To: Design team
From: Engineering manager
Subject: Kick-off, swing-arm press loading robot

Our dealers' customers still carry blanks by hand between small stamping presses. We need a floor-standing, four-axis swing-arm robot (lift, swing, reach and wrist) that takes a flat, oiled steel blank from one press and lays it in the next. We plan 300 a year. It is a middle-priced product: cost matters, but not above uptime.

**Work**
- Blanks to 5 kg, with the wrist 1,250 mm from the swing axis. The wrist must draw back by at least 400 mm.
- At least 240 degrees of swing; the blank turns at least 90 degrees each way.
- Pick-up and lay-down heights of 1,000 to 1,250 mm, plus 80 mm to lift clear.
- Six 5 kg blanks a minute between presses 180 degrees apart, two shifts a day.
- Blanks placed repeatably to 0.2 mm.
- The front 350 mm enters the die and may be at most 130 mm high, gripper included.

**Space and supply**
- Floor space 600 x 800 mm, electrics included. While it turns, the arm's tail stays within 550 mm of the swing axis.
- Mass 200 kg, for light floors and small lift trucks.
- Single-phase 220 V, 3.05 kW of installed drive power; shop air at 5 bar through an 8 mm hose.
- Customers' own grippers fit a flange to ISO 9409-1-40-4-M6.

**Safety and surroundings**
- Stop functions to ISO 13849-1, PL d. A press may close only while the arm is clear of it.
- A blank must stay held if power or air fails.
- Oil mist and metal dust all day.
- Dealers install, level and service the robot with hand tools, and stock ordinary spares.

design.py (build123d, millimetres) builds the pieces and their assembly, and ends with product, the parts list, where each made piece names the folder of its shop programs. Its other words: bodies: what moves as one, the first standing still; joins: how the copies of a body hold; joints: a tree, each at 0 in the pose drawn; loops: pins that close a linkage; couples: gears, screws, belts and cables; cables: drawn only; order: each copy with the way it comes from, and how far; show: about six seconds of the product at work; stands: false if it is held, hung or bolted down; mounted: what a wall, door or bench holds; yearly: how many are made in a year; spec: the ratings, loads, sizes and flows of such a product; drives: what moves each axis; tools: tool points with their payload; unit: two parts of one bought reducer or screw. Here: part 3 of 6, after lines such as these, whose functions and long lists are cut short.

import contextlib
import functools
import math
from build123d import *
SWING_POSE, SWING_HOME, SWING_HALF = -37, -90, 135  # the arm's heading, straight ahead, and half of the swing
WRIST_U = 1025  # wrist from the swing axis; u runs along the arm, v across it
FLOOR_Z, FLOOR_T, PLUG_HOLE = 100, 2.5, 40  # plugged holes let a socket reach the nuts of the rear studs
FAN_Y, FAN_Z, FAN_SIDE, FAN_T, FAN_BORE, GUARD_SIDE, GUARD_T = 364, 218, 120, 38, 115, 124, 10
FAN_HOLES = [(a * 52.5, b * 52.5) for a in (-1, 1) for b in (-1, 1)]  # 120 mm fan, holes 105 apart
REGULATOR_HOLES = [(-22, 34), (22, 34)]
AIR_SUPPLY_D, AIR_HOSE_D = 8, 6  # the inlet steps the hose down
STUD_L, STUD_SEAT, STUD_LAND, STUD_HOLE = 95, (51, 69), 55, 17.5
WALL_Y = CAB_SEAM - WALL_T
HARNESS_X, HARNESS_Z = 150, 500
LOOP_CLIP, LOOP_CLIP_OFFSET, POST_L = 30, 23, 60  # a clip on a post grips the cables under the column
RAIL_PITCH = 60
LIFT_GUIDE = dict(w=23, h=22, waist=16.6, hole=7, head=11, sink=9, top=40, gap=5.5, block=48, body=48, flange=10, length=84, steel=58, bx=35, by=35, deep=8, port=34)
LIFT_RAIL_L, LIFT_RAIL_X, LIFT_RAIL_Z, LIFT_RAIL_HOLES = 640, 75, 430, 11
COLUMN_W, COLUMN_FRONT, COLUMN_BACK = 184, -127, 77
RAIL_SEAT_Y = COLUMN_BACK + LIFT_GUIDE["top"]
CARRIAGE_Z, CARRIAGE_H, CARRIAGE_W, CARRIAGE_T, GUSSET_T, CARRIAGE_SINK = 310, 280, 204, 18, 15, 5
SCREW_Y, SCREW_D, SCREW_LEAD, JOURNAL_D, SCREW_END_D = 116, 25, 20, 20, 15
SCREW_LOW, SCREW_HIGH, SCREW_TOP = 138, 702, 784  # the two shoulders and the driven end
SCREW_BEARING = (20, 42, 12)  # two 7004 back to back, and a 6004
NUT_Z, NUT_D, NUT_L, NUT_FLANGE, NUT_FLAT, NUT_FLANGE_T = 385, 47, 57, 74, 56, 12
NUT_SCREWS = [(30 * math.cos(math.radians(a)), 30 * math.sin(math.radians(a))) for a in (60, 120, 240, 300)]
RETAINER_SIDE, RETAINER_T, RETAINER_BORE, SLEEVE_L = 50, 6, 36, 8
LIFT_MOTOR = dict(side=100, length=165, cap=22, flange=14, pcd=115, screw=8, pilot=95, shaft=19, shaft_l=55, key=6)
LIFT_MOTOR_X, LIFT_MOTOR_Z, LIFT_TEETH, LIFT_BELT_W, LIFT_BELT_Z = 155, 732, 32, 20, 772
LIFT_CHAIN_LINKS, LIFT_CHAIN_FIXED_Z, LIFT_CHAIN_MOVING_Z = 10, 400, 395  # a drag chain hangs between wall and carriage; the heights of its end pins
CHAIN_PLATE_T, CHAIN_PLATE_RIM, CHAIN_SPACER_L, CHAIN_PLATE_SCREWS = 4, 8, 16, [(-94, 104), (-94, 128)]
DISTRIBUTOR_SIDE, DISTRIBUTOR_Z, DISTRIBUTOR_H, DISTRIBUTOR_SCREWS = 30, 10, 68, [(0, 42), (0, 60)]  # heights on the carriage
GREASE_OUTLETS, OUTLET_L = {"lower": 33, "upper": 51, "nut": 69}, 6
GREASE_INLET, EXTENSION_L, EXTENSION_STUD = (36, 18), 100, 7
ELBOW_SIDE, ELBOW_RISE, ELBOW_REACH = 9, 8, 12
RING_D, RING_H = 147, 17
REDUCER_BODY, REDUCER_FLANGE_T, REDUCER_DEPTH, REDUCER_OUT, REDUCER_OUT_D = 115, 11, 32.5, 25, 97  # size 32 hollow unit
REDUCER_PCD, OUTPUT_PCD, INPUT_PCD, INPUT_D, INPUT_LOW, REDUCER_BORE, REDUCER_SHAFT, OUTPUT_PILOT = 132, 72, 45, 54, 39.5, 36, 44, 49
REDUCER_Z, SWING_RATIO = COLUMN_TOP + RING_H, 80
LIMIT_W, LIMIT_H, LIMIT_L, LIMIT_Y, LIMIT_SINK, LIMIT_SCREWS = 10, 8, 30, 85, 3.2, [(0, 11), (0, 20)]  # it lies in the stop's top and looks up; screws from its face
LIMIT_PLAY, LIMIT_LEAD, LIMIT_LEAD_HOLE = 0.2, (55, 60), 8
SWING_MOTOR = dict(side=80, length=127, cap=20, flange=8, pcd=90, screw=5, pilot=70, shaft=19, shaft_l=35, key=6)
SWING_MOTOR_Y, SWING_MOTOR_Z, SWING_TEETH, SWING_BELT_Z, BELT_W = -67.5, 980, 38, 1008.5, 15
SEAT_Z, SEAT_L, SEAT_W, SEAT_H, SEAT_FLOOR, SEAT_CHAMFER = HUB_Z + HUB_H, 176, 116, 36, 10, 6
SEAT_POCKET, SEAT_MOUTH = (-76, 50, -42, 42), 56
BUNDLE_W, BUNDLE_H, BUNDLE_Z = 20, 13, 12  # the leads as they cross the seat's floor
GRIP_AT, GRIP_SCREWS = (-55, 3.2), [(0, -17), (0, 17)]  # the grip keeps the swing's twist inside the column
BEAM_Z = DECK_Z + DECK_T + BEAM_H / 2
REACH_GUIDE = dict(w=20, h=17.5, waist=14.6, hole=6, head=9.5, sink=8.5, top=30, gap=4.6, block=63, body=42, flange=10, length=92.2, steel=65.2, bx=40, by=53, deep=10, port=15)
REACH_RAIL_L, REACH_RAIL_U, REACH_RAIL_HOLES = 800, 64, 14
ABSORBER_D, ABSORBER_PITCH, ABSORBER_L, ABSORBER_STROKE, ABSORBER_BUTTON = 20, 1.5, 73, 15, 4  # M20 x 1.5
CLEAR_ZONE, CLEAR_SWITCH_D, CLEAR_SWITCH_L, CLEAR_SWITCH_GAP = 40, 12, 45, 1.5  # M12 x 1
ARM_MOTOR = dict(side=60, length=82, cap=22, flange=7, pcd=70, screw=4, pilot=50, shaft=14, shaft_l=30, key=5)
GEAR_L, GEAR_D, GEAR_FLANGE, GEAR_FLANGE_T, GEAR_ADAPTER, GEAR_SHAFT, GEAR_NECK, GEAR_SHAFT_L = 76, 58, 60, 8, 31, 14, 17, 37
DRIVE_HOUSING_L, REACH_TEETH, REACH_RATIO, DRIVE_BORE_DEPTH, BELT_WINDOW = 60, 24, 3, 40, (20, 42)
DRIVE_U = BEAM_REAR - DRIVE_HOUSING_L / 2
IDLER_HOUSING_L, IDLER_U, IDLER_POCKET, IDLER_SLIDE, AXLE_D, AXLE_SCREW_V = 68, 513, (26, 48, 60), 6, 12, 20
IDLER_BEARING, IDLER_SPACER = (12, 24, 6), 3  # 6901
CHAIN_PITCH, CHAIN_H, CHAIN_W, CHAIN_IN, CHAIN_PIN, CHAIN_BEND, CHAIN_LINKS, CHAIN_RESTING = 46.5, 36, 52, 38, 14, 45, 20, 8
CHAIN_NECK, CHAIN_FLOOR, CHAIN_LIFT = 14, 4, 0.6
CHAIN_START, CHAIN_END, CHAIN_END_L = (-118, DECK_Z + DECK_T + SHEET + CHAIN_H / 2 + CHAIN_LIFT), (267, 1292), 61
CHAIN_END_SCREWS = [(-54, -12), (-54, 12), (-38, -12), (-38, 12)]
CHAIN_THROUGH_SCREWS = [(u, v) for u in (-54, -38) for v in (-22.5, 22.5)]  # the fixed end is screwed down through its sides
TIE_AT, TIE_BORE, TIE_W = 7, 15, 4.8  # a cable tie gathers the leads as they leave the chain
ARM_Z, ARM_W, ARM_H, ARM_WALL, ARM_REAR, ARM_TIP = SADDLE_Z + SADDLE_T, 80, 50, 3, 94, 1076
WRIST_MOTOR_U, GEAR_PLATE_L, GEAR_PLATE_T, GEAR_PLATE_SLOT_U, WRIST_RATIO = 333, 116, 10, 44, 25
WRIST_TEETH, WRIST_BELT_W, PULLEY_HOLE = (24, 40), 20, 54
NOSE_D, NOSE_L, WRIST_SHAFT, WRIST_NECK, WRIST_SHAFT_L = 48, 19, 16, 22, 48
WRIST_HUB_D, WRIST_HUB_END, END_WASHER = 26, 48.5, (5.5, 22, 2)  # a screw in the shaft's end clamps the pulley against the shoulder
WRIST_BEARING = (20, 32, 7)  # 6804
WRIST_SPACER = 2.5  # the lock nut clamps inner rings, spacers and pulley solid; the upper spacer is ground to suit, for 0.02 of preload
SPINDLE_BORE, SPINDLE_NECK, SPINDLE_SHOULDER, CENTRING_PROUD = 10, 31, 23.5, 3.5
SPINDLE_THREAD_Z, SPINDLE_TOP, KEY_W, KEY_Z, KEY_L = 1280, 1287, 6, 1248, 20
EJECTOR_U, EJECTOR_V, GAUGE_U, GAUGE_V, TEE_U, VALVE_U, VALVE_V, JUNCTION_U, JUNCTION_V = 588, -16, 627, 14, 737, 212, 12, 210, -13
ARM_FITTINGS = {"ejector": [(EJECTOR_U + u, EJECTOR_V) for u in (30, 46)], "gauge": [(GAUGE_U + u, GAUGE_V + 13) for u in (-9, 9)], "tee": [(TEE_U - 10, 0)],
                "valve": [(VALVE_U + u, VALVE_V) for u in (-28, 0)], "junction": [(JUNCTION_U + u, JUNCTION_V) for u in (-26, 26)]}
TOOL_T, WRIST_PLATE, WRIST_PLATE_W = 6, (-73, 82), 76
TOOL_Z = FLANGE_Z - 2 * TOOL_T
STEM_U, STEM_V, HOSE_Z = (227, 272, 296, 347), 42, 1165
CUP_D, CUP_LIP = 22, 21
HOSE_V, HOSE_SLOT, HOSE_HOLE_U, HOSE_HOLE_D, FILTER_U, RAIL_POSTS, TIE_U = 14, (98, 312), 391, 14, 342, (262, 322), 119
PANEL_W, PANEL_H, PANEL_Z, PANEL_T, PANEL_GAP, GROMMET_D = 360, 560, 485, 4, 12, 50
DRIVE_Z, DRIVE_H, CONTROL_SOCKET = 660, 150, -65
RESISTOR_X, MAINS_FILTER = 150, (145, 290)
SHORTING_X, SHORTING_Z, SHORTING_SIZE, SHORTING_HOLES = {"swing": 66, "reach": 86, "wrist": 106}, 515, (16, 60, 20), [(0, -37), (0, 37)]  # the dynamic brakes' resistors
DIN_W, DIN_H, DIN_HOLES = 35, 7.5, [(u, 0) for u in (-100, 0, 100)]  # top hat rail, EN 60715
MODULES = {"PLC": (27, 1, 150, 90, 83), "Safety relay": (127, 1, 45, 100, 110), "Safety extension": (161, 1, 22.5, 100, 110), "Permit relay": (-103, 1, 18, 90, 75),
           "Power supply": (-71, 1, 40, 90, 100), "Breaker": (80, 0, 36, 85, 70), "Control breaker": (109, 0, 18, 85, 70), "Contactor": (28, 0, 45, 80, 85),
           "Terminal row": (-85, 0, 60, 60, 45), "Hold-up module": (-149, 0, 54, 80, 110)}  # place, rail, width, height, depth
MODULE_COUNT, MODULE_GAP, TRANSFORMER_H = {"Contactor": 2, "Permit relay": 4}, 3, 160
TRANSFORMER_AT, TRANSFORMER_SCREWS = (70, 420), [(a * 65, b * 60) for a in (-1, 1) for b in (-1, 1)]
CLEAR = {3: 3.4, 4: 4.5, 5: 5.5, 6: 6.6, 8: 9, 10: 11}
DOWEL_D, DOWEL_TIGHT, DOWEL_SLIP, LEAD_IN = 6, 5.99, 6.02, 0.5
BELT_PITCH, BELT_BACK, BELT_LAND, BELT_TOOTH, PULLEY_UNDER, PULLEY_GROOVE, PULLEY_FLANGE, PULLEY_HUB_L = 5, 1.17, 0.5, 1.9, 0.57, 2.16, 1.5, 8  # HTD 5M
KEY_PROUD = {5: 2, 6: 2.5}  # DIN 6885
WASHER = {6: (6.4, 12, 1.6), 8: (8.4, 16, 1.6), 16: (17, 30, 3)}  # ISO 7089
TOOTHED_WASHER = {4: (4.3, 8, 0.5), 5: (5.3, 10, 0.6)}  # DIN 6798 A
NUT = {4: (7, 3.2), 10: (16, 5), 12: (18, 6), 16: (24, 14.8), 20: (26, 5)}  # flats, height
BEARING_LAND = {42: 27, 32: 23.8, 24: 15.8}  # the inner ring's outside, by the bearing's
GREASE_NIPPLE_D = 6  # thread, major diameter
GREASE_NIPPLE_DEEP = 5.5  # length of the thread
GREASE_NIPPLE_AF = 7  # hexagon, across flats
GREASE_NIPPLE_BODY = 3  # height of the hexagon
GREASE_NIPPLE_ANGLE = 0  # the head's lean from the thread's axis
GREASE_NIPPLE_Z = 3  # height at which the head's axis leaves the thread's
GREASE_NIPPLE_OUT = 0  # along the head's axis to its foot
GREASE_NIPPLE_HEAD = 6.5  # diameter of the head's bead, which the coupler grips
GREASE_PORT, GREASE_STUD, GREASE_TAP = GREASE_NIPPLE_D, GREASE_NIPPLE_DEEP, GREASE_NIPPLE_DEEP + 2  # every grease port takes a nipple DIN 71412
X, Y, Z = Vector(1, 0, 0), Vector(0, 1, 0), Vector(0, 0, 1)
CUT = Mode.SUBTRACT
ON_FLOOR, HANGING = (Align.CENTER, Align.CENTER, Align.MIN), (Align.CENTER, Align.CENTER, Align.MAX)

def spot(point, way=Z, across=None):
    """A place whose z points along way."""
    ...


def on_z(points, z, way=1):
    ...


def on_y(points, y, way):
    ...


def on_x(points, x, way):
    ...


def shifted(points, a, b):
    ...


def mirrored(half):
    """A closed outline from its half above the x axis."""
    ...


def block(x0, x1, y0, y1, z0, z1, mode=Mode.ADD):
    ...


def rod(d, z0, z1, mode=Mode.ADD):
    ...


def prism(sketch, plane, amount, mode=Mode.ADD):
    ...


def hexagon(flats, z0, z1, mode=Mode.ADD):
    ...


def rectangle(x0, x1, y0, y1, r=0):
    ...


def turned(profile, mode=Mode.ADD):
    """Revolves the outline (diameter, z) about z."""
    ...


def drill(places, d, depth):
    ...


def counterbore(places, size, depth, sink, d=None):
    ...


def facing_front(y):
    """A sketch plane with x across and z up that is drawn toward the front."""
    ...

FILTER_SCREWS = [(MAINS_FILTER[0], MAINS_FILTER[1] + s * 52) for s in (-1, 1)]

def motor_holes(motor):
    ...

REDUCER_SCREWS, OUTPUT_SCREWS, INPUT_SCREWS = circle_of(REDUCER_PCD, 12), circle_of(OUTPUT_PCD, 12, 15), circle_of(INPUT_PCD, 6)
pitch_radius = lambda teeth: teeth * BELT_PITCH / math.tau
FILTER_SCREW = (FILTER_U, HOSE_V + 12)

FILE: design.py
@functools.cache
def make_nut(size):
    flats, height = NUT[size]
    with BuildPart() as nut:
        hexagon(flats, 0, height)
        turned([(size, 0), (flats - 0.2, 0), (1.2 * flats, 0.06 * flats), (1.2 * flats, height - 0.06 * flats), (flats - 0.2, height), (size, height)], Mode.INTERSECT)
    return nut.part


@functools.cache
def make_nylon_nut():
    flats, height = NUT[4]
    with BuildPart() as nut:  # ISO 10511 M4
        add(make_nut(4))
        turned([(4, height), (flats - 0.4, height), (flats - 1.4, 5), (4, 5)])
    return nut.part


POST_STUD, POST_TAP = 10, 12


@functools.cache
def make_clip_post():
    with BuildPart() as post:
        hexagon(10, 0, POST_L)
        rod(6, -POST_STUD, 0)
        drill(on_z([(0, 0)], POST_L), 6, POST_TAP)
    return post.part


@functools.cache
def make_stud():
    with BuildPart() as stud:
        rod(16, -STUD_L, 0)
    return stud.part


@functools.cache
def make_dowel(length):
    with BuildPart() as dowel:
        rod(DOWEL_D, 0, length)
        chamfer(dowel.edges().filter_by(GeomType.CIRCLE), 0.6)
    return dowel.part


@functools.cache
def make_clinch_nut():
    with BuildPart() as nut:
        turned([(5, -0.9), (6.4, -0.9), (6.4, 0), (8.7, 0), (8.7, 2), (5, 2)])
    return nut.part


def make_lock_nut(outside, height):
    with BuildPart() as nut:
        turned([(JOURNAL_D, 0), (outside - 4, 0), (outside, 1), (outside, height), (JOURNAL_D, height)])
        with PolarLocations(outside / 2, 4):
            Box(4, 4, height, align=ON_FLOOR, mode=CUT)
    return nut.part


def make_circlip():
    with BuildPart() as clip:  # DIN 471 20 x 1.2
        turned([(19, 0), (24.2, 0), (24.2, 1.2), (19, 1.2)])
        block(0, 14, -1.5, 1.5, 0, 1.2, CUT)
    return clip.part


def make_key():
    with BuildPart() as key:  # DIN 6885 A
        with BuildSketch(Plane.YZ):
            with Locations((0, KEY_L / 2)):
                SlotOverall(KEY_L, KEY_W, rotation=90)
        extrude(amount=KEY_W)
    return key.part


@functools.cache
def make_inner_ring(bore, outside, width):
    land = BEARING_LAND[outside]
    with BuildPart() as ring:
        turned([(bore, 0), (land, 0), (land, 0.35 * width), (land - 1.2, width / 2), (land, 0.65 * width), (land, width), (bore, width)])
    return ring.part


@functools.cache
def make_outer_ring(bore, outside, width):
    seal, land = BEARING_LAND[outside] + 0.1, outside - BEARING_LAND[outside] + bore
    with BuildPart() as ring:
        turned([(seal, 0.3), (land, 0.3), (land, 0), (outside, 0), (outside, width), (land, width), (land, width - 0.3), (seal, width - 0.3),
                (seal, 0.65 * width), (seal - 1.2, width / 2), (seal, 0.35 * width)])
    return ring.part


@functools.cache
def make_buffer(d, height, stud):
    with BuildPart() as buffer:
        rod(d, 0, height)
        fillet(buffer.edges().sort_by(Axis.Z)[-1], d / 8)
        rod(stud, -1.5 * stud - 1, 0)
    return buffer.part


@functools.cache
def make_absorber():
    with BuildPart() as absorber:  # drawn as one piece, with its rod out
        rod(ABSORBER_D, -ABSORBER_L, 0)
        rod(6, 0, ABSORBER_STROKE)
        rod(10, ABSORBER_STROKE, ABSORBER_STROKE + ABSORBER_BUTTON)
    return absorber.part


@functools.cache
def make_pad(width, length, height):
    with BuildPart() as pad:
        Box(width, length, height, align=ON_FLOOR)
    return pad.part


@functools.cache
def make_blanking_plug(sheet):
    d = PLUG_HOLE
    with BuildPart() as plug:
        turned([(0, 0), (d - 2.4, 0), (d - 2.4, -sheet - 2), (d - 0.4, -sheet - 2), (d + 0.8, -sheet - 0.5), (d + 0.8, -sheet - 0.2), (d, -sheet - 0.2), (d, 0), (d + 3, 0), (d + 3, 1), (0, 1)])
    return plug.part


@functools.cache
def make_grommet(hole, sheet):
    with BuildPart() as grommet:
        turned([(hole - 5, -1.5), (hole + 1.5, -1.5), (hole + 1.5, 0), (hole, 0), (hole, sheet), (hole + 5, sheet), (hole + 3, sheet + 2), (hole - 5, sheet + 2)])
    return grommet.part


def make_harness_gland():
    with BuildPart() as gland:  # its insert grips the leads ahead of the lift's chain
        add(make_grommet(GROMMET_D, PANEL_T))
        turned([(LOOP_CLIP, 0), (GROMMET_D - 2, 0), (GROMMET_D - 2, PANEL_T + 18), (LOOP_CLIP, PANEL_T + 18)])
    return gland.part


BUSH_WALL = 1.2


@functools.cache
def make_spindle_bush():
    with BuildPart() as bush:
        rod(SPINDLE_BORE + 4, 0, 1)
        rod(SPINDLE_BORE - 0.6, -8, 0)
        for z in (-2, -4, -6):  # ribs
            rod(SPINDLE_BORE, z - 1, z)
        rod(SPINDLE_BORE - 2 * BUSH_WALL, -8, 1, CUT)
    return bush.part


def make_lead_bush():
    with BuildPart() as bush:
        turned([(3, -6), (LIMIT_LEAD_HOLE, -6), (LIMIT_LEAD_HOLE, 0), (LIMIT_LEAD_HOLE + 4, 0), (LIMIT_LEAD_HOLE + 2, 2), (3, 2)])
    return bush.part


def make_snap_bush():
    d, bore = HOSE_HOLE_D, HOSE_HOLE_D - 2 * BUSH_WALL
    with BuildPart() as bush:
        turned([(bore, -TOOL_T - 2), (d - 0.4, -TOOL_T - 2), (d + 0.8, -TOOL_T - 0.5), (d + 0.8, -TOOL_T - 0.2), (d, -TOOL_T - 0.2), (d, 0), (d + 3, 0), (d + 3, 1), (bore, 1)])
    return bush.part


# ================================================================ bought: guides, screw, motors and gears
GUIDES = {"lift": (LIFT_GUIDE, LIFT_RAIL_L, LIFT_RAIL_HOLES), "reach": (REACH_GUIDE, REACH_RAIL_L, REACH_RAIL_HOLES)}
block_holes = lambda g: on_z([(a * g["bx"] / 2, b * g["by"] / 2) for a in (-1, 1) for b in (-1, 1)], g["top"])
# The grease ports: in the end face of a lift block, and in the side of a reach block's end cap, where the nipple points down
GUIDE_PORTS = {"lift": on_x([(0, LIFT_GUIDE["port"])], -LIFT_GUIDE["length"] / 2, -1),
               "reach": on_y([(-(REACH_GUIDE["length"] + REACH_GUIDE["steel"]) / 4, REACH_GUIDE["port"])], 0.5 - REACH_GUIDE["body"] / 2, -1)}
NUT_PORT = [spot((NUT_FLAT / 2, 0, -NUT_FLANGE_T / 2), X, -Y)]


def rail_section(g, play=0):
    w, n, h = g["w"] / 2 + play, g["waist"] / 2 + play, g["h"]
    with BuildSketch() as section:
        Polygon(*[(y, z) for z, y in mirrored([(0, w), (0.45 * h, w), (0.58 * h, n), (0.68 * h, n), (0.8 * h, w), (0.95 * h + play, w), (h + play, w - 0.05 * h)])[::-1]], align=None)
    return section.sketch

@functools.cache
def make_rail(axis):
    g, length, holes = GUIDES[axis]
    with BuildPart() as rail:
        prism(rail_section(g), Plane.YZ.offset(-length / 2), length)
        with Locations((0, 0, g["h"])):
            with GridLocations(RAIL_PITCH, 1, holes, 1):
                CounterBoreHole(g["hole"] / 2, g["head"] / 2, g["sink"])
    return rail.part


@functools.cache
def make_guide_block(axis):
    g = GUIDES[axis][0]
    with BuildPart() as runner:
        block(-g["steel"] / 2, g["steel"] / 2, -g["body"] / 2, g["body"] / 2, g["gap"], g["top"])
        block(-g["steel"] / 2, g["steel"] / 2, -g["block"] / 2, g["block"] / 2, g["top"] - g["flange"], g["top"])
        block(-g["length"] / 2, g["length"] / 2, 0.5 - g["body"] / 2, g["body"] / 2 - 0.5, g["gap"], g["top"] - 1)  # end caps with their seals
        prism(rail_section(g, 0.05), Plane.YZ.offset(-g["length"] / 2), g["length"], CUT)
        drill(block_holes(g), 6, g["deep"])
        drill(GUIDE_PORTS[axis], GREASE_PORT, GREASE_TAP)
    return runner.part


def shaft_key(shaft, key, z0, z1):
    block(0, shaft / 2 + KEY_PROUD[key], -key / 2, key / 2, z0, z1)


FLOAT_BEARING_Z, LOCK_NUT_Z, LOCK_NUT_H = SCREW_LOW - SCREW_BEARING[2], SCREW_HIGH + 2 * SCREW_BEARING[2] + SLEEVE_L, 10


def make_ball_screw():
    low, end = FLOAT_BEARING_Z, LOCK_NUT_Z + LOCK_NUT_H
    with BuildPart() as screw:
        turned([(0, low - 4), (JOURNAL_D, low - 4), (JOURNAL_D, low - 1.3), (19, low - 1.3), (19, low), (JOURNAL_D, low), (JOURNAL_D, SCREW_LOW), (SCREW_D, SCREW_LOW),
                (SCREW_D, SCREW_HIGH), (JOURNAL_D, SCREW_HIGH), (JOURNAL_D, end + 2), (SCREW_END_D, end + 2), (SCREW_END_D, SCREW_TOP), (0, SCREW_TOP)])
        shaft_key(SCREW_END_D, 5, end + 5, SCREW_TOP - 2)
    return screw.part


def make_ball_nut():
    with BuildPart() as nut:
        rod(NUT_FLANGE, -NUT_FLANGE_T, 0)
        block(-NUT_FLAT / 2, NUT_FLAT / 2, -NUT_FLANGE, NUT_FLANGE, -NUT_FLANGE_T, 0, Mode.INTERSECT)
        rod(NUT_D - 0.03, 0, NUT_L - NUT_FLANGE_T)
        rod(SCREW_D + 0.1, -NUT_FLANGE_T, NUT_L, CUT)
        drill(on_z(NUT_SCREWS, 0), CLEAR[6], NUT_FLANGE_T)
        drill(NUT_PORT, GREASE_PORT, GREASE_TAP)
        drill(NUT_PORT, 2, NUT_FLAT / 2)
    return nut.part


@functools.cache
def make_grease_nipple():
    lean = math.radians(GREASE_NIPPLE_ANGLE)
    along = (math.sin(lean), 0, math.cos(lean))
    with BuildPart() as nipple:
        Cylinder(GREASE_NIPPLE_D / 2, GREASE_NIPPLE_DEEP, align=(Align.CENTER, Align.CENTER, Align.MAX))
        chamfer(nipple.edges().group_by(Axis.Z)[0], 0.6)
        with BuildSketch():
            RegularPolygon(GREASE_NIPPLE_AF / 2, 6, major_radius=False, rotation=30)  # a flat faces +x
        extrude(amount=GREASE_NIPPLE_BODY)
        with BuildSketch(Plane(origin=(0, 0, GREASE_NIPPLE_Z), x_dir=(along[2], 0, -along[0]), z_dir=(0, -1, 0))):  # half the head
            f = GREASE_NIPPLE_OUT
            Polygon((0, 0), (3, 0), (3, f), (2.45, f + 1.4), (2.45, f + 2.8), (GREASE_NIPPLE_HEAD / 2, f + 3.8), (GREASE_NIPPLE_HEAD / 2, f + 4.9), (1.6, f + 7.5), (0, f + 7.5), align=None)
        revolve(axis=Axis((0, 0, GREASE_NIPPLE_Z), along))
        with Locations(Plane(origin=(0, 0, GREASE_NIPPLE_Z), x_dir=(along[2], 0, -along[0]), z_dir=along).offset(GREASE_NIPPLE_OUT + 7.5)):
            Cylinder(1, 1, mode=Mode.SUBTRACT)
            with Locations((0, 0, -0.9)):
                Sphere(0.9)  # the ball that closes it
        with Locations((0, 0, -GREASE_NIPPLE_DEEP)):
            Cylinder(1.25, GREASE_NIPPLE_DEEP + GREASE_NIPPLE_Z, align=(Align.CENTER, Align.CENTER, Align.MIN), mode=Mode.SUBTRACT)
    return nipple.part


@functools.cache
def make_grease_elbow():
    with BuildPart() as elbow:
        rod(GREASE_PORT, -GREASE_STUD, 0)
        rod(ELBOW_SIDE, 0, ELBOW_RISE + ELBOW_SIDE / 2)
        rod_along_x(ELBOW_SIDE - 1, 0, ELBOW_REACH, 0, ELBOW_RISE)
        hexagon(3, ELBOW_RISE + 2, ELBOW_RISE + ELBOW_SIDE / 2, CUT)
    return elbow.part


DISTRIBUTOR_Y, ELBOW_Y = COLUMN_BACK - CARRIAGE_T - DISTRIBUTOR_SIDE / 2, RAIL_SEAT_Y - LIFT_GUIDE["port"]
DISTRIBUTOR_PORT = on_x([GREASE_INLET], DISTRIBUTOR_SIDE / 2, 1)


def make_grease_distributor():
    half = DISTRIBUTOR_SIDE / 2
    with BuildPart() as distributor:  # its pistons and passages are left out
        block(-half, half, DISTRIBUTOR_Y - half, DISTRIBUTOR_Y + half, DISTRIBUTOR_Z, DISTRIBUTOR_Z + DISTRIBUTOR_H)
        for name, z in GREASE_OUTLETS.items():
            rod_along_x(ELBOW_SIDE, 0 if name == "nut" else -half - OUTLET_L, half + OUTLET_L, DISTRIBUTOR_Y, z)
        drill(on_y(DISTRIBUTOR_SCREWS, DISTRIBUTOR_Y - half, -1), CLEAR[5], DISTRIBUTOR_SIDE)
        drill(DISTRIBUTOR_PORT, 10, EXTENSION_STUD + 2)
    return distributor.part


def make_nipple_extension():
    with BuildPart() as extension:
        hexagon(11, 0, EXTENSION_L)
        rod(10, -EXTENSION_STUD, 0)
        rod(3, -EXTENSION_STUD, EXTENSION_L, CUT)
        drill(on_z([(0, 0)], EXTENSION_L), GREASE_PORT, GREASE_TAP)
    return extension.part


MOTORS = {"lift": LIFT_MOTOR, "swing": SWING_MOTOR, "arm": ARM_MOTOR}
PILOT_L, POWER_PLUG, ENCODER_PLUG = 3, (18, 14, 32), (16, 10, 14)  # width, height, length
power_outlet = lambda m: (0, -m["side"] / 2 - POWER_PLUG[1] / 2, 4 + POWER_PLUG[2] - m["length"])
encoder_outlet = lambda m: (0, -m["side"] / 2 - ENCODER_PLUG[1], -m["length"] - m["cap"] / 2)


def motor_section(m):
    """The frame's square, with its corners hollowed for the screws."""
    with BuildSketch() as section:
        Rectangle(m["side"], m["side"])
        with PolarLocations(m["pcd"] / 2 + m["screw"] + 1.5, 4, 45):
            Circle(2 * m["screw"] + 2, mode=CUT)
    return section.sketch


@functools.cache
def make_motor_case(size):
    m = MOTORS[size]
    half = m["side"] / 2
    with BuildPart() as case:
        prism(rectangle(-half, half, -half, half, 3), Plane.XY, -m["flange"])
        prism(motor_section(m), Plane.XY, -m["length"])
        rod(m["pilot"] - 0.02, 0, PILOT_L)
        drill(on_z(motor_holes(m), 0), CLEAR[m["screw"]], m["flange"])
        rod(half + 0.6, 12 - m["length"], -12, CUT)
        rod(m["shaft"] + 0.06, -m["length"], PILOT_L, CUT)
    return case.part


@functools.cache
def make_motor_encoder(size):
    """The encoder's cap and the motor's two plugs."""
    m = MOTORS[size]
    half, back = m["side"] / 2, -m["length"]
    with BuildPart() as cap:
        prism(motor_section(m), Plane.XY.offset(back), -m["cap"])
        chamfer(cap.edges().group_by(Axis.Z)[0], 1)
        w, h, length = ENCODER_PLUG
        block(-w / 2, w / 2, -half - h, -half + 1, back - m["cap"] / 2 - length / 2, back - m["cap"] / 2 + length / 2)
        w, h, length = POWER_PLUG
        prism(rectangle(-w / 2, w / 2, -half - h, -half, 3), Plane.XY.offset(back + 4), length)
        block(-4, 4, -half - 2, -half, back - m["cap"] / 2, back + 5)
    return cap.part


@functools.cache
def make_motor_rotor(size):
    m = MOTORS[size]
    with BuildPart() as rotor:
        rod(m["shaft"], 1 - m["length"], m["shaft_l"])
        rod(m["side"] / 2, 12.1 - m["length"], -12.1)
        shaft_key(m["shaft"], m["key"], 6, m["shaft_l"] - 2)
    return rotor.part


GEAR_SPLIT, CARRIER_D, CARRIER_Z, SUN_HUB, SUN_D = GEAR_ADAPTER - GEAR_L, 44, (-36, -10), 26, 12
GEAR_THREADS, ADAPTER_THREADS = on_z(motor_holes(ARM_MOTOR), 0), on_z(motor_holes(ARM_MOTOR), -GEAR_L, -1)


@functools.cache
def make_gearhead_case(neck, nose):
    half = GEAR_FLANGE / 2
    with BuildPart() as case:
        prism(rectangle(-half, half, -half, half, 4), Plane.XY, -GEAR_FLANGE_T)
        rod(GEAR_D, GEAR_SPLIT, 0)
        rod(ARM_MOTOR["pilot"] - 0.02, 0, PILOT_L)
        rod(NOSE_D, 0, nose)
        drill(GEAR_THREADS, 5, GEAR_FLANGE_T)
        rod(CARRIER_D + 0.06, CARRIER_Z[0] - 0.1, CARRIER_Z[1] + 0.1, CUT)
        rod(SUN_HUB + 4.06, GEAR_SPLIT, CARRIER_Z[0], CUT)
        rod(neck + 0.06, CARRIER_Z[1], nose, CUT)
    return case.part


@functools.cache
def make_gearhead_adapter():
    half = GEAR_FLANGE / 2
    with BuildPart() as adapter:
        prism(rectangle(-half, half, -half, half, 4), Plane.XY.offset(-GEAR_L), GEAR_ADAPTER)
        turned([(0, -GEAR_L), (90, -GEAR_L), (90, GEAR_SPLIT - 12), (GEAR_FLANGE - 1, GEAR_SPLIT), (0, GEAR_SPLIT)], Mode.INTERSECT)
        rod(ARM_MOTOR["pilot"], -GEAR_L, PILOT_L + 0.5 - GEAR_L, CUT)
        rod(SUN_HUB + 0.06, -GEAR_L, GEAR_SPLIT, CUT)
        drill(ADAPTER_THREADS, 4, 12)
        drill(on_x([(-10, 17 - GEAR_L)], -half, -1), 7, 4)  # plugged hole for the clamp's key
        drill(on_x([(16, 4 - GEAR_L)], -half, -1), 5, 3)  # plugged vent
    return adapter.part


@functools.cache
def make_gearhead_sun():
    m, low = ARM_MOTOR, 4 - GEAR_L
    with BuildPart() as sun:
        turned([(m["shaft"], low), (SUN_HUB, low), (SUN_HUB, GEAR_SPLIT + 0.1), (SUN_HUB + 4, GEAR_SPLIT + 0.1), (SUN_HUB + 4, CARRIER_Z[0] - 0.1), (SUN_D, CARRIER_Z[0] - 0.1),
                (SUN_D, -20), (0, -20), (0, GEAR_SPLIT), (m["shaft"], GEAR_SPLIT)])
        block(0, m["shaft"] / 2 + KEY_PROUD[m["key"]] + 0.2, -m["key"] / 2, m["key"] / 2, low, GEAR_SPLIT, CUT)
    return sun.part


def make_gearhead_output(neck, nose, shaft, length):
    low, high = CARRIER_Z
    with BuildPart() as output:
        turned([(SUN_D + 0.1, low), (CARRIER_D, low), (CARRIER_D, high), (neck, high), (neck, nose + 1), (shaft, nose + 1), (shaft, length), (0, length), (0, -19), (SUN_D + 0.1, -19)])
        shaft_key(shaft, 5, nose + 4, length - 2)
    return output.part


SHAFT_END, SHAFT_END_TAP = on_z([(0, 0)], WRIST_SHAFT_L), 12.5  # DIN 332 D, M5


def make_wrist_gearhead_output():
    with BuildPart() as output:
        add(make_gearhead_output(WRIST_NECK, NOSE_L, WRIST_SHAFT, WRIST_SHAFT_L))
        drill(SHAFT_END, 5, SHAFT_END_TAP)
    return output.part


OUTPUT_THREADS, INPUT_THREADS = on_z(OUTPUT_SCREWS, REDUCER_OUT), on_z(INPUT_SCREWS, -INPUT_LOW, -1)


def make_reducer_housing():
    top, body, bore = REDUCER_OUT - 1, REDUCER_BODY, REDUCER_SHAFT + 0.06
    with BuildPart() as housing:
        turned([(bore, -REDUCER_DEPTH), (body - 1.6, -REDUCER_DEPTH), (body, 0.8 - REDUCER_DEPTH), (body, 0), (RING_D, 0), (RING_D, REDUCER_FLANGE_T), (body, REDUCER_FLANGE_T),
                (body, top - 0.8), (body - 1.6, top), (REDUCER_OUT_D + 0.06, top), (REDUCER_OUT_D + 0.06, 8), (REDUCER_OUT_D + 6, 8), (REDUCER_OUT_D + 6, 2.2), (bore, 2.2)])
        drill(on_z(REDUCER_SCREWS, REDUCER_FLANGE_T), CLEAR[5], REDUCER_FLANGE_T)
    return housing.part


def make_reducer_output():
    bore = REDUCER_SHAFT + 0.9
    with BuildPart() as output:
        turned([(bore, 2.3), (REDUCER_OUT_D + 5.9, 2.3), (REDUCER_OUT_D + 5.9, 7.9), (REDUCER_OUT_D, 7.9), (REDUCER_OUT_D, REDUCER_OUT), (OUTPUT_PILOT, REDUCER_OUT), (OUTPUT_PILOT, REDUCER_OUT - 2), (bore, REDUCER_OUT - 2)])
        drill(OUTPUT_THREADS, 5, 10)
    return output.part


def make_reducer_input():
    with BuildPart() as shaft:
        turned([(REDUCER_BORE, -INPUT_LOW), (INPUT_D, -INPUT_LOW), (INPUT_D, -REDUCER_DEPTH - 0.1), (REDUCER_SHAFT, -REDUCER_DEPTH - 0.1), (REDUCER_SHAFT, REDUCER_OUT + 1), (REDUCER_BORE, REDUCER_OUT + 1)])
        drill(INPUT_THREADS, 4, 6.8)
    return shaft.part


# ================================================================ bought: belts and pulleys
pulley_half = lambda belt: belt / 2 + 0.75 + PULLEY_FLANGE
hub_diameter = lambda bore: 28 if bore <= SCREW_END_D else 36
set_screw_place = lambda belt, bore, key: spot((bore / 2 + KEY_PROUD[key] + 5, 0, -pulley_half(belt) - PULLEY_HUB_L / 2), X, Z)


def toothed_wheel(teeth, belt, turn=0, flanges=(-1, 1)):
    """The toothed rim and its flanges; turn is in teeth."""
    r, half = pitch_radius(teeth) - PULLEY_UNDER, pulley_half(belt)
    with BuildSketch() as rim:
        Circle(r)
        with PolarLocations(r, teeth, 360 / teeth * turn):
            Polygon(*mirrored([(-PULLEY_GROOVE, 0.95), (0.3, 1.8)]), align=None, mode=CUT)
    prism(rim.sketch, Plane.XY.offset(-half), 2 * half)
    for s in flanges:
        rod(2 * r + 5.5, s * (half - PULLEY_FLANGE), s * half)


def keyed_bore(bore, key):
    rod(bore, -40, 40, CUT)
    block(0, bore / 2 + KEY_PROUD[key] + 0.3, -key / 2, key / 2, -40, 40, CUT)


def make_pulley(teeth, belt, bore, key, turn=0, flanges=(-1, 1)):
    with BuildPart() as pulley:
        toothed_wheel(teeth, belt, turn, flanges)
        rod(hub_diameter(bore), -pulley_half(belt) - PULLEY_HUB_L, 0)
        keyed_bore(bore, key)
        with Locations(set_screw_place(belt, bore, key)):
            Cylinder(2.5, 12, mode=CUT)
    return pulley.part


WRIST_PULLEY_AT = ARM_H / 2 + GEAR_PLATE_T  # from the gearhead's flange


def make_wrist_pulley():
    with BuildPart() as pulley:
        toothed_wheel(WRIST_TEETH[0], WRIST_BELT_W, 0.5)
        rod(WRIST_HUB_D, NOSE_L + 1 - WRIST_PULLEY_AT, WRIST_HUB_END - WRIST_PULLEY_AT)
        keyed_bore(WRIST_SHAFT, 5)
    return pulley.part


INPUT_FACE = REDUCER_Z - INPUT_LOW - SWING_BELT_Z


def make_input_pulley():
    half = pulley_half(BELT_W)
    with BuildPart() as pulley:
        toothed_wheel(SWING_TEETH, BELT_W, 0.5, (1,))
        rod(INPUT_D + 5, half, INPUT_FACE + 4)
        rod(INPUT_D + 0.03, INPUT_FACE, INPUT_FACE + 4, CUT)
        rod(REDUCER_BORE, -half, half, CUT)
        drill(on_z(INPUT_SCREWS, -half, -1), CLEAR[4], 2 * half)
    return pulley.part


def make_idler_pulley():
    half, (_, outside, width) = pulley_half(BELT_W), IDLER_BEARING
    with BuildPart() as pulley:
        toothed_wheel(REACH_TEETH, BELT_W)
        rod(outside - 3, -half, half, CUT)
        for s in (-1, 1):
            rod(outside, s * (half - width), s * half, CUT)
    return pulley.part


WRIST_PULLEY_L = ARM_H - 2 * (ARM_WALL + WRIST_BEARING[2] + WRIST_SPACER)


def make_spindle_pulley():
    with BuildPart() as pulley:
        toothed_wheel(WRIST_TEETH[1], WRIST_BELT_W)
        rod(30, -WRIST_PULLEY_L / 2, WRIST_PULLEY_L / 2)
        keyed_bore(WRIST_BEARING[0], KEY_W)
    return pulley.part


def belt_line(teeth, centres):
    """Pitch radii, slant of the runs and half of the length, for pulleys at x = 0 and x = centres."""
    r1, r2 = map(pitch_radius, teeth)
    slant = math.asin((r1 - r2) / centres)
    return r1, r2, slant, r1 * (math.pi / 2 + slant) + centres * math.cos(slant) + r2 * (math.pi / 2 - slant)


belt_teeth = lambda teeth, centres: round(2 * belt_line(teeth, centres)[3] / BELT_PITCH)
TOOTH = [(-1.45, BELT_LAND), (-0.75, BELT_LAND + BELT_TOOTH), (0.75, BELT_LAND + BELT_TOOTH), (1.45, BELT_LAND)]


def make_belt(teeth, centres, width):
    r1, r2, slant, half = belt_line(teeth, centres)
    wrap, count = r1 * (math.pi / 2 + slant), belt_teeth(teeth, centres)

    def point(s, h):
        """The place s along the pitch line from the first pulley's far side, and h outside it."""
        side, s = (1, s) if s <= half else (-1, 2 * half - s)
        run = min(max(s - wrap, 0), centres * math.cos(slant))
        if s < wrap + centres * math.cos(slant):
            turn = min(s, wrap) / r1
            return -(r1 + h) * math.cos(turn) + run * math.cos(slant), side * ((r1 + h) * math.sin(turn) - run * math.sin(slant))
        return centres + (r2 + h) * math.cos((half - s) / r2), side * (r2 + h) * math.sin((half - s) / r2)

    a, b = point(wrap, BELT_BACK), point(wrap + centres * math.cos(slant), BELT_BACK)
    with BuildPart() as belt:
        with BuildSketch():
            with BuildLine():
                Line(a, b)
                ThreePointArc(b, point(half, BELT_BACK), (b[0], -b[1]))
                Line((b[0], -b[1]), (a[0], -a[1]))
                ThreePointArc((a[0], -a[1]), point(0, BELT_BACK), a)
            make_face()
            Polygon(*[point(2 * half * k / count + s, -h) for k in range(count) for s, h in TOOTH][::-1], align=None, mode=CUT)
        extrude(amount=width / 2, both=True)
    return belt.part


BELTS = {"lift": ((LIFT_TEETH, LIFT_TEETH), LIFT_MOTOR_X, LIFT_BELT_W), "swing": ((SWING_TEETH, SWING_TEETH), -SWING_MOTOR_Y, BELT_W),
         "reach": ((REACH_TEETH, REACH_TEETH), IDLER_U - DRIVE_U, BELT_W), "wrist": (WRIST_TEETH[::-1], WRIST_U - WRIST_MOTOR_U, WRIST_BELT_W)}
CLAMP_Z = BEAM_Z + pitch_radius(REACH_TEETH) - BELT_LAND


# ================================================================ bought: drag chain
CHAIN_SPLIT = (CHAIN_IN + CHAIN_W) / 4


def chain_plates(inner, x0, x1, pin, clear=None):
    """A pair of side plates from x0 to x1, round about pin, and hollowed for the next link about clear."""
    with BuildSketch() as plate:
        add(rectangle(x0, x1, -CHAIN_H / 2, CHAIN_H / 2))
        with Locations((pin, 0)):
            Circle(CHAIN_H / 2)
            Circle(CHAIN_PIN / 2 + (0 if inner else 0.1), mode=CUT)
        if clear is not None:
            with Locations((clear, 0)):
                Circle(CHAIN_H / 2 + 0.3, mode=CUT)
    y0, y1 = (CHAIN_IN / 2, CHAIN_SPLIT - 0.1) if inner else (CHAIN_SPLIT + 0.1, CHAIN_W / 2)
    prism(plate.sketch, facing_front(-y0), y1 - y0)
    prism(plate.sketch, facing_front(y1), y1 - y0)


@functools.cache
def make_chain_link():
    h = CHAIN_H / 2
    with BuildPart() as link:
        chain_plates(True, 0, CHAIN_PITCH - CHAIN_NECK, 0, CHAIN_PITCH)
        chain_plates(False, CHAIN_NECK, CHAIN_PITCH, CHAIN_PITCH, 0)
        for s in (-1, 1):
            block(h + 0.3, CHAIN_PITCH - h - 0.3, s * CHAIN_IN / 2, s * CHAIN_W / 2, -h, h)
            block(CHAIN_NECK + 1, CHAIN_PITCH - CHAIN_NECK - 1, -CHAIN_IN / 2, CHAIN_IN / 2, s * (h - 2.5), s * (h - 5.5))  # cross bars
    return link.part


@functools.cache
def make_chain_end(moving):
    h, low = CHAIN_H / 2, -CHAIN_H / 2 - (0 if moving else CHAIN_LIFT)
    with BuildPart() as end:
        chain_plates(moving, -CHAIN_END_L, 0, 0)
        for s in (-1, 1):
            block(-CHAIN_END_L, -h - 3, s * CHAIN_IN / 2, s * CHAIN_W / 2, low, h)
        block(-CHAIN_END_L, -h - 12, -CHAIN_IN / 2, CHAIN_IN / 2, low, low + CHAIN_FLOOR)
        if moving:
            drill(on_z(CHAIN_END_SCREWS, low + CHAIN_FLOOR), CLEAR[4], CHAIN_FLOOR)
        else:
            drill(on_z(CHAIN_THROUGH_SCREWS, h), CLEAR[4], h - low)
    return end.part


@functools.cache
def make_chain_pivot():
    with BuildPart() as pivot:
        rod(CHAIN_PIN, 0, (CHAIN_W - CHAIN_IN) / 2 + 0.3)
        chamfer(pivot.edges().sort_by(Axis.Z)[-1], 0.3)
    return pivot.part


def chain_pins(headings, start=CHAIN_START):
    pins = [start]
    for heading in headings:
        pins.append((pins[-1][0] + CHAIN_PITCH * math.cos(math.radians(heading)), pins[-1][1] + CHAIN_PITCH * math.sin(math.radians(heading))))
    return pins


def chain_headings(reach):
    """Each link's heading: the chain lies flat, turns at its tightest, and runs straight back to the arm."""
    shape = lambda start, top: [min(max((k - start) * CHAIN_BEND, 0), top) for k in range(CHAIN_LINKS)]
    start, top = 11.5 + reach / (2 * CHAIN_PITCH), 177
    for _ in range(200):
        u, z = chain_pins(shape(start, top))[-1]
        start += (CHAIN_END[0] + reach - u) / (4 * CHAIN_PITCH)
        top += (z - CHAIN_END[1]) / 12
    return shape(start, top)


# The lift's chain in a frame of its own: x runs down, and z away from the wall.
LIFT_CHAIN = spot((-HARNESS_X, 0, 0), -Y, -Z)
CHAIN_PLATE_Y = COLUMN_BACK - CARRIAGE_T - CHAIN_SPACER_L
LIFT_CHAIN_START, LIFT_CHAIN_END = (-LIFT_CHAIN_FIXED_Z, CHAIN_H / 2 + CHAIN_LIFT - WALL_Y), (-LIFT_CHAIN_MOVING_Z, CHAIN_H / 2 + CHAIN_PLATE_T - CHAIN_PLATE_Y)


def lift_chain_headings(lift):
    """Each link's heading: the chain hangs down the wall, turns evenly, and rises to the carriage."""
    shape = lambda start, bend: [min(max((k - start) * bend, 0), 180) for k in range(LIFT_CHAIN_LINKS)]
    start, bend = 2 - lift / (2 * CHAIN_PITCH), 42
    for _ in range(200):
        u, z = chain_pins(shape(start, bend), LIFT_CHAIN_START)[-1]
        start += (LIFT_CHAIN_END[0] - lift - u) / (4 * CHAIN_PITCH)
        bend += (z - LIFT_CHAIN_END[1]) / 12
    return shape(start, bend)


# ================================================================ bought: air
VALVE_H, EJECTOR_H, EJECTOR_Z, TEE_H, STEM_PORT, MANIFOLD_Z, FILTER_Z, FORK_U, FORK_Z = 22, 22, 11, 13, 6, -23, 17, 376, -36
BLOW_V, EJECTOR_PLUG_U = 12, 45
VALVE_HOLES, JUNCTION_HOLES = shifted(ARM_FITTINGS["valve"], -VALVE_U, -VALVE_V), shifted(ARM_FITTINGS["junction"], -JUNCTION_U, -JUNCTION_V)


def rod_along_x(d, x0, x1, y, z, mode=Mode.ADD):
    with Locations(spot(((x0 + x1) / 2, y, z), X, Y)):
        Cylinder(d / 2, abs(x1 - x0), mode=mode)


def release_ring(d, end, way, y, z):
    """The groove that sets off the release ring at the end of a push-in port along x."""
    with BuildSketch() as groove:
        with Locations((y, z)):
            Circle(d / 2 + 0.1)
            Circle(d / 2 - 1.5, mode=CUT)
    prism(groove.sketch, Plane.YZ.offset(end - 1.5 * way), -way, CUT)


def make_valve():
    with BuildPart() as valve:
        block(-34, 8, -9, 9 + BLOW_V, 0, VALVE_H)
        block(8, 36, -8, 8 + BLOW_V, 1, VALVE_H + 6)  # coils
        rod_along_x(11, -42, -34, 0, 14)
        with Locations((-14, 0, VALVE_H), (-14, BLOW_V, VALVE_H)):  # suction and blow-off
            Cylinder(5, 4, align=ON_FLOOR)
        drill(on_z(VALVE_HOLES, VALVE_H), CLEAR[3], VALVE_H)
    return valve.part


def make_junction():
    with BuildPart() as junction:
        block(-31, 31, -8, 8, 0, 3)
        block(-20, 20, -8, 8, 0, 24)
        drill(on_z(JUNCTION_HOLES, 3), CLEAR[3], 3)
    return junction.part


def make_ejector():
    with BuildPart() as ejector:
        block(22, 52, -8, 8, 0, EJECTOR_H)
        rod_along_x(12, 52, 58, 0, EJECTOR_Z)
        release_ring(12, 58, 1, 0, EJECTOR_Z)
        with BuildSketch(facing_front(-8)):  # the plug in its spare vacuum port
            with Locations((EJECTOR_PLUG_U, EJECTOR_Z)):
                Circle(5.5)
                RegularPolygon(2.5, 6, major_radius=False, mode=CUT)
        extrude(amount=3)
        drill(on_z(shifted(ARM_FITTINGS["ejector"], -EJECTOR_U, -EJECTOR_V), EJECTOR_H), CLEAR[3], EJECTOR_H)
    return ejector.part


def make_ejector_silencer():
    with BuildPart() as silencer:
        for d, x0, x1 in ((13, -57, 22), (18, -50, -26), (18, -22, 2), (16, 8, 18)):
            rod_along_x(d, x0, x1, 0, EJECTOR_Z)
        release_ring(13, -57, -1, 0, EJECTOR_Z)
    return silencer.part


GAUGE_SIDE, GAUGE_Z = 28, 38


def make_vacuum_switch():
    half = GAUGE_SIDE / 2
    with BuildPart() as gauge:
        block(-half, half, 6, 19, 0, 2)  # bracket
        block(-half, half, 6, 8, 0, GAUGE_Z + GAUGE_SIDE)
        prism(rectangle(-half, half, GAUGE_Z, GAUGE_Z + GAUGE_SIDE, 2), facing_front(6), 25)
        block(-2, 11, -19, -18.5, GAUGE_Z + 3, GAUGE_Z + GAUGE_SIDE - 3, CUT)  # display
        with Locations(*on_y([(-8, GAUGE_Z + half + 8 * k) for k in (-1, 0, 1)], -19, -1)):  # keys
            Cylinder(2.5, 0.8, align=ON_FLOOR)
        with Locations((0, -6, GAUGE_Z)):
            Cylinder(6, 15, align=HANGING)
        drill(on_z(shifted(ARM_FITTINGS["gauge"], -GAUGE_U, -GAUGE_V), 2), CLEAR[3], 2)
    return gauge.part


def make_tee():
    with BuildPart() as tee:
        block(-15, 4, -9, 9, 0, TEE_H)
        for s in (-1, 1):
            rod_along_x(TEE_H - 1, -21, 2, s * 9, TEE_H / 2)
            release_ring(TEE_H - 1, -21, -1, s * 9, TEE_H / 2)
        rod_along_x(TEE_H - 1, 0, 22, 0, TEE_H / 2)
        release_ring(TEE_H - 1, 22, 1, 0, TEE_H / 2)
        drill(on_z([(-10, 0)], TEE_H + 1), CLEAR[3], TEE_H + 1)
    return tee.part


HOSE_DROP = HOSE_Z - TOOL_Z


@functools.cache
def make_cup_stem():
    """A sprung level compensator, M10 x 1, with a hose port on each side."""
    with BuildPart() as stem:
        turned([(0, HOSE_DROP - 7), (7, HOSE_DROP - 7), (7, -5), (10, -5), (10, 24), (6, 24), (6, 29), (0, 29)])
        hexagon(14, -5, 0)
        hexagon(8, 29, 38)
        hexagon(10, HOSE_DROP - 7, HOSE_DROP + 6)
        rod_along_x(7, -STEM_PORT - 1, STEM_PORT + 1, 0, HOSE_DROP)
    return stem.part


@functools.cache
def make_cup():
    top = HOSE_DROP - 7
    with BuildPart() as cup:
        turned([(3, top), (11, top), (11, top - 3), (17, top - 5.5), (11, top - 8), (CUP_D, top - 13), (CUP_D, top - 14), (CUP_LIP, top - 14), (8, top - 9), (3, top - 9)])
    return cup.part


POST_THREADS = on_z([(u, 0) for u in RAIL_POSTS], 0)


def make_manifold():
    with BuildPart() as manifold:
        block(STEM_U[0] + 5, FORK_U - 8, -6, 6, MANIFOLD_Z - 4, MANIFOLD_Z + 4)
        with Locations(*POST_THREADS):
            Cylinder(4, -MANIFOLD_Z - 4, align=HANGING)
        drill(POST_THREADS, 4, 9)
    return manifold.part


def make_manifold_fork():
    with BuildPart() as fork:
        block(FORK_U - 8, FORK_U + 4, -6, 6, HOSE_DROP - 5, MANIFOLD_Z + 4)
        rod_along_x(12, FORK_U - 14, FORK_U + 12, 0, FORK_Z)
        with Locations(spot((FORK_U - 2, 0, HOSE_DROP), Y, X)):
            Cylinder(5.5, 2 * (STEM_V - 20))
        with Locations((FORK_U + 8, 6, FORK_Z + 8)):
            Cylinder(5.5, 13, align=HANGING)
    return fork.part


def make_vacuum_filter():
    with BuildPart() as inline:
        rod_along_x(16, -20, 20, 0, FILTER_Z - TOOL_T)
        block(-6, 6, -4, 17, 0, 3)
        block(-6, 6, -4, 4, 0, 6)
        rod_along_x(11, -28, 28, 0, FILTER_Z - TOOL_T)
        for s in (-1, 1):
            release_ring(11, 28 * s, s, 0, FILTER_Z - TOOL_T)
        drill(on_z([(0, FILTER_SCREW[1] - HOSE_V)], 3), CLEAR[3], 3)
    return inline.part


@functools.cache
def make_clip(bore, screw, offset):
    """A P-clip whose foot lies on z = 0, with its loop offset along y."""
    r = bore / 2
    with BuildPart() as clip:
        block(-screw, screw, -screw - 0.5, offset, 0, 1)
        rod_along_x(bore + 2, -screw, screw, offset, r + 1)
        rod_along_x(bore, -screw, screw, offset, r + 1, CUT)
        drill(on_z([(0, 0)], 1), CLEAR[screw], 1)
    return clip.part


def cut_bundle(v):
    block(-20, 20, v - BUNDLE_W / 2, v + BUNDLE_W / 2, BUNDLE_Z - BUNDLE_H / 2, BUNDLE_Z + BUNDLE_H / 2, CUT)


def make_cord_grip():
    with BuildPart() as grip:
        block(-7, 7, -22, 22, 0, 2)
        block(-7, 7, -BUNDLE_W / 2 - 2, BUNDLE_W / 2 + 2, 0, BUNDLE_Z + BUNDLE_H / 2 + 2)
        cut_bundle(0)
        drill(on_z(GRIP_SCREWS, 2), CLEAR[4], 2)
    return grip.part


def make_seat_grommet():
    with BuildPart() as foam:  # two strips, 18 thick each, that the deck squeezes round the leads; drawn as one, as fitted
        block(0, SEAT_L / 2 + SEAT_POCKET[0], -SEAT_MOUTH / 2, SEAT_MOUTH / 2, 0, SEAT_H - SEAT_FLOOR)
        cut_bundle(GRIP_AT[1])
    return foam.part


def make_cable_tie():
    with BuildPart() as tie:
        rod_along_x(TIE_BORE + 2.4, -TIE_W / 2, TIE_W / 2, 0, 0)
        block(-4, 4, -3, 3, 0, TIE_BORE / 2 + 6)
        rod_along_x(TIE_BORE, -4, 4, 0, 0, CUT)
    return tie.part


def make_hose_cleat():
    with BuildPart() as cleat:
        block(-4, 4, -4, 15, 0, 2)
        drill(on_z([(0, 0)], 2), CLEAR[3], 2)
    return cleat.part


def make_tube_plug():
    w, h = ARM_W / 2, ARM_H / 2
    with BuildPart() as plug:
        prism(rectangle(-w, w, -h, h, 1), Plane.XY, 2)
        prism(rectangle(ARM_WALL - w, w - ARM_WALL, ARM_WALL - h, h - ARM_WALL, 1), Plane.XY, -10)
        prism(rectangle(5 - w, w - 5, 5 - h, h - 5, 1), Plane.XY, -10, CUT)
    return plug.part


# ================================================================ bought: electrics
def make_fan():
    half = FAN_SIDE / 2
    with BuildPart() as fan:
        prism(rectangle(-half, half, -half, half, 6), Plane.XY, FAN_T)
        rod(FAN_BORE + 1, 0, FAN_T, CUT)
        rod(46, 0, FAN_T - 2)
        with PolarLocations(40, 4):
            Box(38, 5, 3, align=ON_FLOOR)
        with Locations((0, 0, FAN_T / 2)):
            with PolarLocations(38, 7):
                Box(34, 34, 1.5, rotation=(40, 0, 0))
        drill(on_z(FAN_HOLES, FAN_T), CLEAR[4], FAN_T)
    return fan.part


def make_fan_guard():
    half = GUARD_SIDE / 2
    with BuildPart() as guard:
        prism(rectangle(-half, half, -half, half, 5), Plane.XY, GUARD_T)
        chamfer(guard.edges().group_by(Axis.Z)[-1], 1.5)
        rod(FAN_BORE - 1, 0, GUARD_T, CUT)
        with BuildSketch(Plane.XY.offset(GUARD_T - 3)):
            for r in (45, 33, 21):
                Circle(r + 1.2)
                Circle(r - 1.2, mode=CUT)
            Circle(13)
            with PolarLocations(34, 8):
                Rectangle(48, 3)
        extrude(amount=3)
        counterbore(on_z(FAN_HOLES, GUARD_T), 4, GUARD_T, GUARD_T / 2)
    return guard.part


def make_filter_mat():
    with BuildPart() as mat:
        rod(FAN_BORE - 1, 1, GUARD_T - 3)
    return mat.part


def panel_box(w, h, depth, holes):
    """A case on a foot plate that reaches out to its screw holes."""
    block(-w / 2, w / 2, -h / 2, h / 2, 0, depth)
    for x, y in holes:
        block(x - 8, x + 8, 0, y + math.copysign(6, y), 0, 2)
    drill(on_z(holes, 2), CLEAR[4], 2)


DRIVE_HOLES = [(0, s * (DRIVE_H / 2 + 7)) for s in (-1, 1)]


@functools.cache
def make_servo_drive(w, depth):
    with BuildPart() as drive:
        panel_box(w, DRIVE_H, depth, DRIVE_HOLES)
        with Locations((-w / 2, 0, depth / 3)):  # heat sink
            with GridLocations(1, 12, 1, 11):
                Box(16, 6, depth / 2, mode=CUT)
        block(-w / 2 + 4, -w / 2 + 18, -60, 20, depth, depth + 10)  # power terminals
        for y in (-40, 0, 35):  # bus, signal and safe-stop sockets
            block(w / 2 - 14, w / 2 - 5, y - 12, y + 12, depth, depth + 6)
        block(w / 2 - 14, w / 2 - 5, CONTROL_SOCKET - 6, CONTROL_SOCKET + 6, depth, depth + 6)  # 24 V for its logic
        block(-w / 2 + 4, -w / 2 + 20, 32, 68, depth, depth + 12)  # the encoder's battery
    return drive.part


def make_resistor():
    with BuildPart() as resistor:
        panel_box(26, DRIVE_H, 50, DRIVE_HOLES)
    return resistor.part


@functools.cache
def make_shorting_resistor():
    with BuildPart() as resistor:
        panel_box(*SHORTING_SIZE, SHORTING_HOLES)
    return resistor.part

def make_limit_switch():
    with BuildPart() as switch:
        block(-LIMIT_W / 2, LIMIT_W / 2, -LIMIT_W / 2, LIMIT_L - LIMIT_W / 2, 0, LIMIT_H)
        counterbore(on_z(LIMIT_SCREWS, LIMIT_H), 3, LIMIT_H, LIMIT_SINK, 6)
    return switch.part


def make_clear_switch():
    with BuildPart() as switch:
        rod(CLEAR_SWITCH_D, -CLEAR_SWITCH_L, 0)
        chamfer(switch.edges().filter_by(GeomType.CIRCLE), LEAD_IN)
    return switch.part


def make_mains_filter():
    with BuildPart() as case:
        panel_box(40, 90, 45, shifted(FILTER_SCREWS, -MAINS_FILTER[0], -MAINS_FILTER[1]))
    return case.part


def make_regulator():
    with BuildPart() as regulator:
        block(-27, 27, 0, 40, 0, 2)
        block(-20, 20, -10, 25, 0, 45)
        with Locations(spot((0, 0, 25), Y, X)):
            Cylinder(16, 110)  # knob above, filter bowl below
        drill(on_z(REGULATOR_HOLES, 2), CLEAR[4], 2)
    return regulator.part


@functools.cache
def make_din_rail(length):
    w = DIN_W / 2
    with BuildPart() as rail:
        with BuildSketch(Plane.YZ):
            Polygon(*[(y, z) for z, y in [(0, 13.5), (DIN_H - 1, 13.5), (DIN_H - 1, w), (DIN_H, w), (DIN_H, 12.5), (1, 12.5), (1, -12.5), (DIN_H, -12.5), (DIN_H, -w), (DIN_H - 1, -w), (DIN_H - 1, -13.5), (0, -13.5)]], align=None)
        extrude(amount=length / 2, both=True)
        drill(on_z(DIN_HOLES, 1), CLEAR[4], 1)
    return rail.part


@functools.cache
def make_module(name):
    w, h, depth = MODULES[name][2:]
    with BuildPart() as module:
        block(-w / 2, w / 2, -h / 2, h / 2, 4, depth - 12)
        block(-w / 2, w / 2, 14 - h / 2, h / 2 - 14, 4, depth)  # its terminals lie in the steps
        block(-w / 2, w / 2, -DIN_W / 2, DIN_W / 2, DIN_H - 1, DIN_H, CUT)
        block(-w / 2, w / 2, 0.5 - DIN_W / 2, DIN_W / 2 - 0.5, 4, DIN_H, CUT)  # it snaps over the rail's lips
    return module.part


def make_transformer():
    with BuildPart() as transformer:
        block(-75, 75, -70, 70, 0, 3)
        block(-75, 75, -42, 42, 0, TRANSFORMER_H - 20)
        prism(rectangle(-48, 48, -62, 62, 18), Plane.XY.offset(30), 80)
        block(-60, 60, -15, 15, TRANSFORMER_H - 20, TRANSFORMER_H)  # terminals
        drill(on_z(TRANSFORMER_SCREWS, 3), CLEAR[5], 3)
    return transformer.part


LUG_T = 0.8


@functools.cache
def make_earth_lug():
    with BuildPart() as lug:
        rod(8, 0, LUG_T)
        block(-2, 2, 0, 8, 0, LUG_T)
        with Locations(spot((0, 11, 2.5), Y, X)):
            Cylinder(2.5, 8)
        rod(4.3, 0, LUG_T, CUT)
    return lug.part


BULKHEAD_L = 14


@functools.cache
def make_bulkhead(bore, proud):
    with BuildPart() as fitting:  # M20 x 1.5
        hexagon(24, 0, 4)
        rod(20, -BULKHEAD_L, 0)
        rod(19, 4, proud)
        rod(bore, 0, proud, CUT)
    return fitting.part


AIR_INLET_PROUD = 18


def make_air_inlet():
    with BuildPart() as fitting:
        add(make_bulkhead(AIR_SUPPLY_D, AIR_INLET_PROUD))
        rod(AIR_HOSE_D, -BULKHEAD_L, -2, CUT)
        rod(AIR_HOSE_D - 2, -2, 0, CUT)
    return fitting.part


def make_stop_button():
    with BuildPart() as button:  # M22 x 1.5
        turned([(0, -BULKHEAD_L), (22, -BULKHEAD_L), (22, 0), (30, 0), (30, 10), (20, 10), (20, 18), (40, 20), (40, 27), (28, 32), (0, 33)])
    return button.part


def make_main_switch():
    with BuildPart() as switch:
        prism(rectangle(-24, 24, -24, 24, 4), Plane.XY, 6)
        rod(22, -BULKHEAD_L, 0)
        rod(38, 6, 14)
        prism(rectangle(-5, 5, -21, 21, 3), Plane.XY.offset(14), 16)
    return switch.part


CONTACT_L = 50


@functools.cache
def make_contact_block():
    with BuildPart() as contacts:
        rod(30, 0, BULKHEAD_L)
        block(-20, 20, -20, 20, BULKHEAD_L, CONTACT_L)
        rod(22, 0, BULKHEAD_L, CUT)
    return contacts.part


# ================================================================ where each copy goes, in the order of assembly
PLACES, BODIES, JOINS, STEPS, FASTENERS = {}, {"base": []}, [], [[]], {}
HERE, ARM = Location(), Rot(0, 0, SWING_POSE)
TOOL = ARM * Pos(WRIST_U, 0, 0)
U, V = Plane(ARM).x_dir, Plane(ARM).y_dir
listed = lambda vector: [round(c, 4) + 0.0 for c in vector]
within = lambda frame, places: [frame * place for place in places]
at = lambda frame, *point: listed((frame * Pos(*point)).position)
axis_of = lambda place: Plane(place).z_dir


def put(body, piece, *places):
    """Places copies of a piece on a body, and gives their names."""
    before = len(PLACES.setdefault(piece, []))
    PLACES[piece] += places
    names = [f"{piece}-{before + k + 1}" for k in range(len(places))]
    BODIES.setdefault(body, []).extend(names)
    return names


def step(copies, way=None, travel=0, **words):
    STEPS[-1].append({"put": copies, **({"from": listed(way), "travel": travel} if way is not None else {}), **words})
    return copies


def fit(body, piece, places, way=None, travel=0, **words):
    return step(put(body, piece, *(places if isinstance(places, list) else [places])), way, travel, **words)


def join(copies, other, how):
    JOINS.extend([copy, other, how] for copy in copies)


@contextlib.contextmanager
def aside(name, way, travel):
    """What is built on the bench first, and then goes in as one."""
    STEPS.append([])
    yield
    steps = STEPS.pop()
    STEPS[-1].append({"group": name, "steps": steps})
    step([f"@{name}"], way, travel)


def screws(body, size, length, places, kind="Cap", washer=False, path=None):
    name = f"{kind} screw M{size}x{length}"
    FASTENERS[name] = {"bought": f"{'ISO4762' if kind == 'Cap' else 'ISO7380'} M{size}x{length}", "finish": "black steel" if kind == "Cap" else "stainless steel"}
    if washer:
        FASTENERS[f"Washer M{size}"] = {"bought": f"ISO7089 M{size}"}
        fit(body, f"Washer M{size}", places, axis_of(places[0]), 10)
        places = [place * Pos(0, 0, WASHER[size][2]) for place in places]
    return fit(body, name, places, path=path) if path else fit(body, name, places, axis_of(places[0]), length + 5)


def earthing_screws(size, length, places):
    """A cover's screws, whose toothed washers bite through its paint."""
    fit("base", f"Toothed washer M{size}", places, axis_of(places[0]), 10)
    screws("base", size, length, [place * Pos(0, 0, TOOTHED_WASHER[size][2]) for place in places], "Button")
